**Visit note: 5 mL centrifuge tube with a screw cap**

I visited a diagnostics laboratory that works with 3 to 5 mL samples. Its 2 mL tubes are too small. Its 15 mL tubes are too tall for the freezer boxes, and a pipette does not reach their bottom. It wants a single-use 5 mL centrifuge tube with a screw cap. With its distributor, we expect 5 million a year.

What they need:
- 5 mL of sample, plus at least 1.5 mL of air for mixing. The contents must be visible.
- Volume marks up to 5 mL, in steps of 0.5 mL or finer, true within 10% from 1 mL up. They must survive wiping with ethanol and dilute bleach.
- The last 0.1 mL within reach of a 1000 microlitre pipette tip, 71 mm long with an 8.8 mm collar.
- A fit in their racks and heating blocks: holes of 17.2 to 17.5 mm, 24 mm apart. Some racks have no floor, and the tube must not drop through.
- Closed height up to 72 mm, for the freezer box. Empty mass up to 5 g.
- Spinning at 20,000 x g, filled with 5 mL at 1.2 g/mL. They will have rotor adapters machined to our drawing.
- Storage at -80 °C, and heating to 100 °C with the cap shut. Most samples are watery, some are in ethanol.
- Opening and closing in gloves, in at most one and a half turns and with no more than 0.5 N·m. Some staff overtighten everything.
- No leak in 20 minutes upside down, with the air outside 15 kPa lower, as in air freight.

No standard fixes the closure.

Price aim: 6 cents ex works for a closed tube, unsterile.

We are a maker of medical disposables. We have extrusion, thermoforming, blow and injection moulding, pad printing, ultrasonic welding, a toolroom and clean-room assembly. Outside suppliers provide rubber parts, foils, films and irradiation.

---

**What the rotor, the block and the hand do to it**

The spin is the largest load. Five millilitres at 1.2 g/mL weigh 6 g, so at 20,000 x g the liquid pushes toward the tip with 0.006 × 20,000 × 9.81 = 1.18 kN.

For heating I take 110 °C, to have some reserve over the block. Steam gives 1.4 bar and the trapped air, warmed and squeezed by the swelling water, about 1.5 bar. Less 1 bar outside, that leaves 1.9 bar. With ethanol it could be 3.9 bar. For the hand that overtightens I take 0.8 N·m.

**As wide as the rack allows**

The freezer box limits height, so the barrel has to be wide. A slim tube of 13 mm with a 1.3 mm wall has a bore of 10.4 mm. Its 6.5 mL would need 77 mm of length even with a flat bottom, which is over the limit.

I use the hole instead: 16.0 mm at the foot of the barrel and 16.7 mm at its top, which leaves 0.5 mm in the smallest hole. A 19.4 mm flange, 2 mm thick, carries the tube on a rack plate with a 17.5 mm hole.

**A cone for the last drop**

In a round bottom of this bore, 0.1 mL lies only 2.3 mm deep and 10 mm wide. In a cone of 13.3 degrees a side, with an inner tip radius of 1.5 mm, it stands about 7 mm deep. The cone wins, and it gathers a pellet too.

A foot to stand on would keep the cone from bearing in a close rotor seat. I leave it off, so the tube always needs a rack, a rotor or a hand.

Five millilitres reach 49.8 mm above the tip. The rim is at 63 mm, where the tube holds about 7 mL. With the cap's plug inside, about 2 mL of air remain.

**The wall and its rotor seat**

At the foot of the barrel 26 mm of liquid stand above, which makes 1,200 × 9.81 × 20,000 × 0.026 = 6.1 MPa. A free barrel with a 6.7 mm inner radius and a 1.3 mm wall would see 6.1 × 6.7 / 1.3 = 31 MPa. Polypropylene yields at about 30.

To carry this alone at half of yield, the wall would have to be at least 2.3 mm. That adds about 1.1 g, which breaks the 5 g limit, and takes over 1 mL of room.

The adapters are cut to our drawing, so the seat does the work. Its floor has a 3 mm tip radius and includes 26.6 degrees. Its bore is 16.2 mm at the cone, widens by 0.022 mm a millimetre and is 50 mm deep, up to the 5 mL mark. The barrel can swell by only 0.1 mm before it is held. The flange stays 6 mm clear. The barrel wall remains 1.3 mm and the cone wall 1.5 mm.

**One plastic for both pieces**

Polystyrene softens near 100 °C. Polycarbonate bears the heat, but the 4.9 cm³ of plastic here would weigh 5.9 g, and it costs more. Clear medical polypropylene (PP) bears the heat, ethanol and bleach.

The cap could be polyethylene, which is softer and seals easily. But it shrinks by roughly 0.00005 a degree more than PP. From 20 to -80 °C, a 14.3 mm plug would lose 100 × 0.00005 × 14.3 = 0.07 mm of squeeze, which is all that the loosest pair has. So the cap is PP as well, coloured blue.

**A seal without a third piece**

An O-ring or liner seals well, but it is another piece to buy, inspect and fit. The price aim decides against it: the cap seals with its own plug.

The plug is 3 mm long and 0.6 mm thick at its lip, which measures 14.45 mm. The tube's mouth is a cone of 5 degrees a side and 14.27 mm wide where the lip seats, so the squeeze is 0.18 mm. Only the lip touches, so the whole plug can spring, and pressure inside pushes it outward. Its stress is about 0.18 / 14.45 × 1,400 = 17 MPa. Lip and mouth are each held to ±0.055 mm, which keeps the squeeze between 0.07 and 0.29 mm.

The rim then meets the roof, as stop and second seal. The skirt is still 0.5 mm above the flange, so nothing else touches first. At 0.8 N·m and a friction of 0.2, the thread pulls with about 800 / (8.4 × 0.29 + 7.7 × 0.2) = 201 N. On some 16 mm² of flat rim that is 13 MPa.

**Three millimetres in one turn**

The plug needs 3 mm to come out. A single thread of 1.5 mm pitch would take two turns, which is too many. Two starts of that pitch take one, and they catch the neck on opposite sides.

The thread is 17.2 mm across and 0.5 mm deep, with 0.3 mm of play on the diameter. Its helix angle is about 3.3 degrees. The friction angle of PP is 11 degrees or more, so it does not unwind by itself. In a nominal pair, the lip touches the mouth only in the last 123 degrees, and the rest of the turn is light.

**Roof and grip**

The roof is 3 mm thick, and 3.2 mm in the middle under the gate dimple. At the 3.9 bar of hot ethanol its middle sees about 1.28 × 0.39 × (7.2 / 3.2)² = 2.5 MPa, where hot PP yields at 7 to 9. A roof 1 mm thinner would do for water, but with ethanol it would see about 5 MPa, which is too little margin. The same pressure lifts the cap with 0.39 × 163 = 64 N, or 1.7 MPa on some 37 mm² of thread flank.

Fifty rounded ribs, a little over 0.2 mm high, give gloves a hold. The cap is 20 mm across, which leaves 4 mm between neighbours in the rack.

**Moulding five million**

Both pieces are injection moulded. Sixteen cavities at about 10 seconds a shot make a year's tubes in some 870 hours. The cap's thick roof cools (3.2 / 2.2)² = 2.1 times as long as a 2.2 mm one would, so for the caps I allow 20 seconds a shot and some 1,740 hours.

The tube is gated at its tip. The barrel has 0.6 degrees of draft, and two slides form the neck thread. The core alone forms bore and rim, so no parting line crosses the seal.

The cap's thread is 17.5 mm across its root and 16.5 mm across its crests, a step of 6%. Hot PP can be stripped over about 5%, so the core unscrews. Twenty notches inside the skirt's foot let a toothed ring hold the cap meanwhile. Above the thread, the bore is as narrow as the crests, so no collar blocks the core.

**Marks that cannot wipe off**

Printing adds a step, and ethanol attacks many inks. The marks are engraved in the cavity instead: one scale every 0.2 mL, the other every 0.5 mL, with longer ticks at whole millilitres. Their heights are worked out from the inside shape.

Ticks stand 0.12 mm proud on the cone but only 0.08 mm on the barrel, which has little draft. Off its core, the barrel's 8 mm radius can shrink by 1.6%, or 0.13 mm, and so comes free.

**Putting it together**

No parts are bought in. The tube stands in a nest with its barrel clamped. The cap is set on from above and screwed down one turn by a head limited to 0.35 N·m. Cap height is checked, and samples of each lot are tested for leaks and spin strength.

**Against the brief**

The model below still lacks the adapter for swinging buckets.

*Met:* air, about 2 mL where 1.5 is asked. Closed height, 66 mm of 72. Mass, about 4.4 g of 5. Rack fit, with a barrel of 16.0 to 16.7 mm and a 19.4 mm flange for holes of 17.2 to 17.5 mm. One turn to open, of one and a half. Pipette reach, with the floor 61.5 mm below the rim and a tip of 71 mm. Mark steps, 0.2 and 0.5 mL, and wiping, as there is no ink. The contents show through the clear wall.

*To be tested:* spin strength. In the close seat I estimate 24 to 27 MPa even at 25,000 x g, but the raised ticks on the cone meet the seat first, and only a test shows what that does. Also overtightening to 0.8 N·m, mark accuracy, the leak test, recovery of the last 0.1 mL, storage at -80 °C, where PP is brittle, and torque, which I estimate at 0.35 N·m to close and half that to open. Opened straight after 0.8 N·m, though, a cap takes about 201 × (8.4 × 0.17 + 7.7 × 0.2) = 600 N·mm, over the 0.5 N·m allowed, so a more slippery PP has to bring that down before release. Watery samples heated shut are sound on paper and need a test too. So does ethanol heated shut: roof and thread bear its 3.9 bar on paper, but only a test with hot ethanol shows whether seal and thread hold. Until it is passed, the cap must be loosened two thirds of a turn for hot ethanol, which frees even the tightest plug and vents along the thread. But ethanol boils at 78 °C and escapes as flammable vapour, so the brief's shut heating stays open; if the test fails, seal or thread must change.

*Missed:* full speed in swinging buckets, until they have an adapter with the close seat. Its outside, material and weight have to be worked out from the bore, depth and load limit of the laboratory's buckets, which we have yet to ask for.

*Not costed:* the price. Plastic, machine hours, moulds and assembly have yet to be added up against the 6 cents. Two pieces, one family of plastic, moulded marks and no separate seal serve it.

*Trade-offs:* in a loose 17.2 to 17.5 mm adapter, a swinging bucket leaves the barrel almost unsupported and without margin at full speed, so the close seat is a condition of the rating. Swinging buckets must therefore get an adapter with the same seat; in a loose one the limit is at most 20,000 × 15 / 31 = 9,700 x g, still to be tested. The tightest plug reaches about 28 MPa, near yield, and any plug relaxes when shut long or hot. The rim then backs it up, but whether it seals is not shown: the leak test must include tubes kept shut long and hot, and if they leak, the plug's squeeze or wall has to change. There are no numerals, so users count the long ticks. For freezing I advise filling to 4 mL. The brief wants 5 mL there too: as ice it takes 5 × 1.09 = 5.5 mL of the tube's 7, so the test at -80 °C must be passed at 5 mL, if need be with a tougher PP that is still clear and bears the heat.

design.py (build123d, millimetres) builds the pieces and their assembly, and ends with product, the parts list, where each made piece names the folder of its shop programs. Its other words: bodies: what moves as one, the first standing still; joints: a tree, each at 0 in the pose drawn; holds_by: the pair that keeps a setting, or hand, or load; stops: copies that meet at the end of a range; order: each copy with the way it comes from, and how far; show: about six seconds of the product at work; stands: false if it is held, hung or bolted down; comes_out: pulls right out; tube: a soft hose that may be pinched shut; yearly: how many are made in a year; spec: the ratings, loads, sizes and flows of such a product; lead: screwed in along its way; tolerances: datums, sizes and fits that matter, by piece.

FILE: design.py
from math import cos, radians, sin, tan

from build123d import *


# Tube, z = 0 at the tip. The barrel goes into the 17.2 to 17.5 "tube 5" hole of racks and blocks; the length is the maker's own.
BARREL_D = 16.0  # at the cone
BARREL_TOP_D = 16.7
BARREL_TOP = 56.0
BARREL_WALL = 1.3
CONE_ANGLE = 13.3  # a side
CONE_WALL = 1.5
TIP_R = 3.0
KNEE_R = 6.0  # blend of cone and barrel
GATE_MARK_D = 1.2  # flat on the tip
FLANGE_D = 19.4
FLANGE_H = 2.0
EDGE_R = 0.2
CORNER_R = 0.3
DRAFT = 1.0

# Neck, with a right-hand thread of the maker's own size that closes in one turn.
# Both threads are rounded and have play; they are drawn plain at one diameter
RIM = 63.0
NECK_D = 16.2  # root of the thread
THREAD_D = 17.2
THREAD_PLAY = 0.3  # on the diameter
PITCH, STARTS = 1.5, 2
FLANK_ANGLE = 30.0
PILOT_H = 0.8  # plain neck above the thread

# Seal: the lip of the cap's plug is drawn into a conical mouth, and the rim then seats on the roof
MOUTH_D = 14.2  # at the foot of the mouth's cone
MOUTH_DEPTH = 3.2
MOUTH_ANGLE = 5.0  # a side: lead-in and draft; only the lip touches, so the whole plug can spring
PLUG_H = 3.0
PLUG_WALL = 0.6  # at the lip
PLUG_DRAFT = 0.5  # outside
SQUEEZE = 0.18  # of the lip, on the diameter

# Two scales; a tick's arc is in degrees from the front
FULL_ML = 5
BARREL_RELIEF, CONE_RELIEF = 0.08, 0.12  # lower on the barrel, which has little draft and must shrink clear of the cavity
TICK_SLOPE = 38.0  # of the flanks
TICK_H, WHOLE_TICK_H = 0.6, 0.8
SCALES = [  # ticks a millilitre, arc of a tick, arc of a whole millilitre's tick
    (5, (-40, -17), (-53, -17)),
    (2, (0, 21), (11, 41)),
]

# Cap, z = 0 at the foot of the skirt
CAP_D = 20.0
CAP_H = 7.5
CAP_EDGE_R = 1.0
BAND_H = 0.9  # plain band under the ribs
BAND_RUN_OUT = 0.3
RIBS = 50
RIB_R = 0.8
RIB_H = 0.3
RIB_FLAT = 0.03  # taken off the crest
ROOF = 3.0  # bears the vapour of ethanol in a shut, heated tube
ROOF_PAD_D, ROOF_PAD_H = 11.0, 0.5  # the roof thickens toward its middle, under the dimple
ROOF_CORNER_R, PLUG_ROOT_R = 0.25, 0.5
# The thread's groove fades into a bore as narrow as its crests, so the core has no collar that must pass them.
# With the thread's play, the rim seats 0.15 before the groove ends
THREAD_RUN_OUT = 0.5
SKIRT_BORE, GUIDE_D = 17.8, 17.6  # lead-in, at the foot and over the notches: wider than the thread with its play
NOTCHES = 20  # inside the skirt's foot: the mould's stripper ring holds the cap by them while the core unscrews
NOTCH_D, NOTCH_W, NOTCH_H = 18.8, 1.2, 0.5
DIMPLE_D, DIMPLE_DEPTH = 4.0, 0.3  # dish that keeps the gate mark below the top

LEAN = tan(radians(DRAFT))
KNEE = TIP_R - TIP_R / sin(radians(CONE_ANGLE)) + BARREL_D / 2 / tan(radians(CONE_ANGLE))
FLANGE_TOP = BARREL_TOP + FLANGE_H
LEAD = PITCH * STARTS
THREAD_TOP = RIM - PILOT_H
THREAD_FOOT = THREAD_TOP - LEAD
CEILING = CAP_H - ROOF
DIMPLE_FLOOR = CAP_H - DIMPLE_DEPTH
CAP_Z = RIM - CEILING  # the rim seats on the roof; the skirt stays clear of the flange
CAP_THREAD_FOOT, CAP_THREAD_TOP = THREAD_FOOT - CAP_Z, THREAD_TOP - CAP_Z
CAP_CREST_D = NECK_D + THREAD_PLAY
MOUTH_SLOPE = tan(radians(MOUTH_ANGLE))
LIP_DEPTH = PLUG_H - EDGE_R  # below the rim
SEAT_D = MOUTH_D + 2 * (MOUTH_DEPTH - LIP_DEPTH) * MOUTH_SLOPE  # the mouth where the lip seals
LIP_D = SEAT_D + SQUEEZE


def corners(sketch, *points):
    """The sketch's vertices at those points."""
    return [sketch.vertices().sort_by_distance(point)[0] for point in points]


def body_section(cone_inset, barrel_inset, top):
    """Half section of tip, cone and barrel, set in from the outside; the points of top lead from the barrel to the axis."""
    angle, tip_r, knee_r = radians(CONE_ANGLE), TIP_R - cone_inset, BARREL_D / 2 - barrel_inset
    cone_foot = Vector(tip_r * cos(angle), TIP_R - tip_r * sin(angle))
    knee = Vector(knee_r, cone_foot.Y + (knee_r - cone_foot.X) / tan(angle))
    with BuildSketch() as section:
        with BuildLine():
            RadiusArc((0, cone_inset), cone_foot, -tip_r)
            Polyline(cone_foot, knee, (BARREL_TOP_D / 2 - barrel_inset, BARREL_TOP), *top, (0, cone_inset))
        make_face()
        fillet(corners(section, knee), KNEE_R - barrel_inset)
    return section.sketch


def bore():
    """The room inside the tube, with the conical mouth."""
    r = MOUTH_D / 2
    with BuildPart() as room:
        with BuildSketch(Plane.XZ):
            add(body_section(CONE_WALL, BARREL_WALL, [(r, RIM - MOUTH_DEPTH), (r + MOUTH_DEPTH * MOUTH_SLOPE, RIM), (0, RIM)]))
        revolve(axis=Axis.Z)
    return room.part


def level(room, ml):
    """Height at which that much liquid stands in the room."""
    low, high = CONE_WALL, RIM
    while high - low > 0.01:
        z = (low + high) / 2
        low, high = (z, high) if room.split(Plane.XY.offset(z), Keep.BOTTOM).volume < ml * 1000 else (low, z)
    return z


def radius_at(section, z):
    """Radius of a half section that widens upward, at that height."""
    return section.split(Plane.XZ.offset(-z), Keep.TOP).bounding_box().max.X


def scales(room):
    """The ticks of both scales. They are engraved in the mould, and stand just proud of the wall with sloping flanks."""
    outside = body_section(0, 0, [(0, BARREL_TOP)])
    with BuildPart() as ticks:
        for per_ml, part_arc, whole_arc in SCALES:
            for n in range(1, FULL_ML * per_ml + 1):
                (start, end), height = (part_arc, TICK_H) if n % per_ml else (whole_arc, WHOLE_TICK_H)
                z = level(room, n / per_ml)
                relief = BARREL_RELIEF if z > KNEE else CONE_RELIEF
                flank = relief / tan(radians(TICK_SLOPE))
                foot, crest = height / 2 + flank, height / 2 - flank
                profile = [(-relief, -foot), (relief, -crest), (relief, crest), (-relief, foot)]
                with BuildSketch(Plane.XZ.rotated((0, 0, start - 90))):
                    Polygon(*[(radius_at(outside, z + up) + out, z + up) for out, up in profile], align=None)
                revolve(axis=Axis.Z, revolution_arc=end - start)
    return ticks.part


def make_tube():
    flange_r, neck_r, thread_r = FLANGE_D / 2, NECK_D / 2, THREAD_D / 2
    flank = (thread_r - neck_r) * tan(radians(FLANK_ANGLE))
    barrel_end, flange_edge = (BARREL_TOP_D / 2, BARREL_TOP), (flange_r - FLANGE_H * LEAN, BARREL_TOP)
    neck_foot, rim_edge = (neck_r, FLANGE_TOP), (neck_r, RIM)
    thread = [(neck_r, THREAD_FOOT - flank), (thread_r, THREAD_FOOT), (thread_r, THREAD_TOP), (neck_r, THREAD_TOP + flank)]
    room = bore()
    with BuildPart() as tube:
        with BuildSketch(Plane.XZ) as outside:
            add(body_section(0, 0, [flange_edge, (flange_r, FLANGE_TOP), neck_foot, *thread, rim_edge, (0, RIM)]))
            fillet(corners(outside, barrel_end, neck_foot, thread[0], thread[-1]), CORNER_R)
            fillet(corners(outside, flange_edge, rim_edge), EDGE_R)
        revolve(axis=Axis.Z)
        # Gate mark
        with BuildSketch():
            Circle(GATE_MARK_D / 2)
        extrude(amount=EDGE_R, taper=-DRAFT)
        add(scales(room))
        add(room, mode=Mode.SUBTRACT)
        # Inner edge of the rim
        fillet(tube.faces().sort_by(Axis.Z)[-1].inner_wires()[0].edges(), EDGE_R)
    return tube.part


def cap_hollow():
    """The inside of the cap: lead-in, thread, a groove that centres the rim, and the plug ring, which has no undercut."""
    thread_r, crest_r, lip_r = THREAD_D / 2, CAP_CREST_D / 2, LIP_D / 2
    plug_end, slope = CEILING - PLUG_H, tan(radians(PLUG_DRAFT))
    skirt = [(SKIRT_BORE / 2, 0), (GUIDE_D / 2, NOTCH_H), (thread_r, CAP_THREAD_FOOT), (thread_r, CAP_THREAD_TOP),
             (crest_r, CAP_THREAD_TOP + THREAD_RUN_OUT), (crest_r, CEILING)]
    plug = [(lip_r + LIP_DEPTH * slope, CEILING), (lip_r - EDGE_R * slope, plug_end),
            (lip_r - PLUG_WALL, plug_end), (lip_r - PLUG_WALL - PLUG_H * LEAN, CEILING)]
    pad = [(ROOF_PAD_D / 2, CEILING), (DIMPLE_D / 4, CEILING - ROOF_PAD_H), (0, CEILING - ROOF_PAD_H)]
    with BuildPart() as hollow:
        with BuildSketch(Plane.XZ) as section:
            Polygon((0, 0), *skirt, *plug, *pad, align=None)
            fillet(corners(section, skirt[-1]), ROOF_CORNER_R)
            fillet(corners(section, plug[-1]), PLUG_ROOT_R)
            fillet(corners(section, *plug[:-1]), EDGE_R)
        revolve(axis=Axis.Z)
    return hollow.part


def notches():
    """The room of the notches in the skirt's foot; they end inside the skirt, whose outer edge stays plain."""
    with BuildPart() as room:
        with BuildSketch():
            with PolarLocations(NOTCH_D / 2, NOTCHES):
                Rectangle(NOTCH_W, NOTCH_W, align=(Align.MAX, Align.CENTER))
        extrude(amount=NOTCH_H, taper=3 * DRAFT)
    return room.part


def make_cap():
    r, root_r = CAP_D / 2, CAP_D / 2 - RIB_H
    top_edge = (r - CAP_H * LEAN, CAP_H)
    with BuildPart() as cap:
        # Skirt between the ribs, with the plain band at its foot
        with BuildSketch(Plane.XZ):
            Polygon((0, 0), (r, 0), (r, BAND_H), (root_r, BAND_H + BAND_RUN_OUT), (root_r - CAP_H * LEAN, CAP_H), (0, CAP_H), align=None)
        revolve(axis=Axis.Z)
        # Grip ribs
        with PolarLocations(r + RIB_FLAT - RIB_R, RIBS, start_angle=180 / RIBS):
            Cylinder(RIB_R, 3 * CAP_H, rotation=(0, -DRAFT, 0))
        # Drafted outside; the ribs run out in its round top edge
        with BuildSketch(Plane.XZ) as outside:
            Polygon((0, 0), (r, 0), top_edge, (0, CAP_H), align=None)
            fillet(corners(outside, top_edge), CAP_EDGE_R)
        revolve(axis=Axis.Z, mode=Mode.INTERSECT)
        # Dimple round the gate mark
        with BuildSketch(Plane.XZ):
            with BuildLine():
                Polyline((DIMPLE_D / 2, CAP_H), (0, CAP_H), (0, DIMPLE_FLOOR))
                TangentArc((0, DIMPLE_FLOOR), (DIMPLE_D / 2, CAP_H), tangent=(1, 0))
            make_face()
        revolve(axis=Axis.Z, mode=Mode.SUBTRACT)
        add(cap_hollow(), mode=Mode.SUBTRACT)
        add(notches(), mode=Mode.SUBTRACT)
    return cap.part


if __name__ == "__main__":
    assembly = Compound(children=[
        Location((0, 0, 0)) * make_tube(),  # Tube-1
        Location((0, 0, CAP_Z)) * make_cap(),  # Cap-1
    ])

THREAD = {"d": THREAD_D, "pitch": PITCH, "starts": STARTS}  # a two-start closure thread 0.5 deep, not a metric one
SEAL = ["Cap-1", "Tube-1"]
RIM_R = (MOUTH_D / 2 + MOUTH_DEPTH * MOUTH_SLOPE + NECK_D / 2) / 2
SEAL_BAND = [-0.055, 0.055]  # on mouth and lip: every pair is squeezed by 0.07 to 0.29 on the diameter
CAP_GRIP = [CAP_D / 2, 0, CAP_Z + CAP_H / 2]
CAP_LIFT = 9.0  # once the thread has let go
THREAD_END, SEATED = 360, 3  # degrees from shut
LIP_IN = round(360 * SQUEEZE / 2 / MOUTH_SLOPE / LEAD)  # degrees from shut at which the lip meets the mouth
PIPETTE_TRAVEL = RIM - CONE_WALL - 0.5
FULL_WEIGHT, CAP_WEIGHT = 0.09, 0.012  # N
FREE_TORQUE, LIP_TORQUE, SEAT_TORQUE = 3, 140, 350  # N mm
OPEN_TORQUE = SEAT_TORQUE / 2

# The rotor's seat for the full speed: its floor bears tip and cone, its bore the barrel up to the 5 mL mark, and the flange stays clear
ROTOR_SEAT_DEPTH = 50.0
ROTOR_SEAT_PLAY = 0.2  # on the barrel's diameter
ROTOR_SEAT = {"tip_r": TIP_R, "cone_included": 2 * CONE_ANGLE, "depth": ROTOR_SEAT_DEPTH, "bore_at_cone": BARREL_D + ROTOR_SEAT_PLAY,
              "bore_widens_a_mm": round((BARREL_TOP_D - BARREL_D) / (BARREL_TOP - KNEE), 3)}

product = {
    "name": "5 mL screw cap centrifuge tube",
    "yearly": 5000000,
    "pieces": {
        "Tube": {"folder": "tube", "material": "PP medical", "finish": "clear",
                 "threads": [{"male": True, **THREAD, "from": [0, 0, THREAD_TOP], "to": [0, 0, THREAD_FOOT]}]},
        # PP like the tube, for the range of temperature
        "Cap": {"folder": "cap", "material": "PP medical", "finish": "#0a4fa8 plastic",
                "threads": [{"male": False, **THREAD, "from": [0, 0, CAP_THREAD_FOOT], "to": [0, 0, CAP_THREAD_TOP]}]},
    },
    "bodies": {"tube": ["Tube-1"], "cap": ["Cap-1"]},
    # The thread lets go after one turn; from there the cap lifts straight off
    "joints": [{"name": "unscrew", "type": "screw", "on": "tube", "moves": "cap", "at": [0, 0, RIM], "axis": [0, 0, 1], "pitch": LEAD,
                "range": [0, THREAD_END], "comes_out": True, "holds_by": SEAL}],
    "stops": [{"joint": "unscrew", "at": 0, "between": SEAL}],
    "order": [{"put": ["Tube-1"]}, {"put": ["Cap-1"], "path": [[0, 0, LEAD], [0, 0, CAP_LIFT]], "lead": LEAD, "at": [0, 0, RIM]}],
    "show": [{"move": {"unscrew": THREAD_END}, "seconds": 3}, {"move": {"unscrew": 0}, "seconds": 3}],
    "stands": False,
    "tolerances": {
        "Tube": {"datums": [[RIM_R, 0, RIM]], "features": [{"at": [SEAT_D / 2, 0, RIM - LIP_DEPTH], "size": SEAL_BAND, "ra": 0.2}]},
        "Cap": {"datums": [[RIM_R, 0, CEILING]], "features": [{"at": [LIP_D / 2, 0, CEILING - LIP_DEPTH], "size": SEAL_BAND, "ra": 0.2}]},
    },
    "spec": {
        "size": [CAP_D, CAP_D, RIM + ROOF], "grams": 4.4,
        "mates": [["Tube-1", "tube 5"]],
        "wetted": ["Tube-1", "Cap-1"], "meets": ["water", "ethanol", "bleach"], "range_c": [-86, 110], "celsius": [-86, 110],
        "rcf": 25000, "rotor_seat": ROTOR_SEAT,
        # A hand's full torque, and the vapour and air in a shut tube of ethanol at 110 C; until that is tested, the cap is loosened for hot ethanol, and vents
        "loads": [{"joint": "unscrew", "newton_metres": 0.8}, {"in": "Tube-1", "bar": 3.9}],
        "acts": [
            {"act": "tube from hole", "mate": "tube 5 hole", "from": 0, "to": BARREL_TOP, "grip": "Cap-1", "at": CAP_GRIP, "by": ["weight"],
             "curve": [[0, FULL_WEIGHT], [BARREL_TOP, FULL_WEIGHT]], "source": "worked, filled"},
            {"act": "screw cap open", "joint": "unscrew", "from": 0, "to": THREAD_END, "grip": "Cap-1", "at": CAP_GRIP, "hold": "Tube-1", "by": [SEAL],
             "curve": [[0, 0], [1, OPEN_TORQUE], [SEATED, LIP_TORQUE], [LIP_IN, FREE_TORQUE], [THREAD_END, FREE_TORQUE]], "source": "worked"},
            {"act": "take the loose cap off", "mate": "screw cap", "from": 0, "to": CAP_LIFT, "grip": "Cap-1", "at": CAP_GRIP, "hold": "Tube-1", "by": ["weight"],
             "curve": [[0, CAP_WEIGHT], [CAP_LIFT, CAP_WEIGHT]], "source": "worked"},
            {"act": "pipette in and out", "mate": "tip 1000", "from": 0, "to": PIPETTE_TRAVEL, "hold": "Tube-1", "by": ["buoyancy"],
             "curve": [[0, 0], [PIPETTE_TRAVEL, 0.01]], "source": "worked"},
            {"act": "start the cap's thread", "mate": "screw cap", "from": CAP_LIFT, "to": 0, "grip": "Cap-1", "at": CAP_GRIP, "hold": "Tube-1", "by": [SEAL],
             "curve": [[CAP_LIFT, -CAP_WEIGHT], [0.2, -CAP_WEIGHT], [0, 3]], "source": "usual value"},
            {"act": "screw cap close", "joint": "unscrew", "from": THREAD_END, "to": 0, "grip": "Cap-1", "at": CAP_GRIP, "hold": "Tube-1", "by": [SEAL],
             "curve": [[THREAD_END, FREE_TORQUE], [LIP_IN, FREE_TORQUE], [SEATED, LIP_TORQUE], [0, SEAT_TORQUE]],
             "source": "worked; the torque on the seat is a usual value"},
            {"act": "tube into rotor", "mate": "conical rotor seat", "from": ROTOR_SEAT_DEPTH, "to": 0, "grip": "Cap-1", "at": CAP_GRIP, "by": ["weight"],
             "curve": [[ROTOR_SEAT_DEPTH, -FULL_WEIGHT], [0.2, -FULL_WEIGHT], [0, 0]], "source": "worked, filled"},
        ],
    },
}
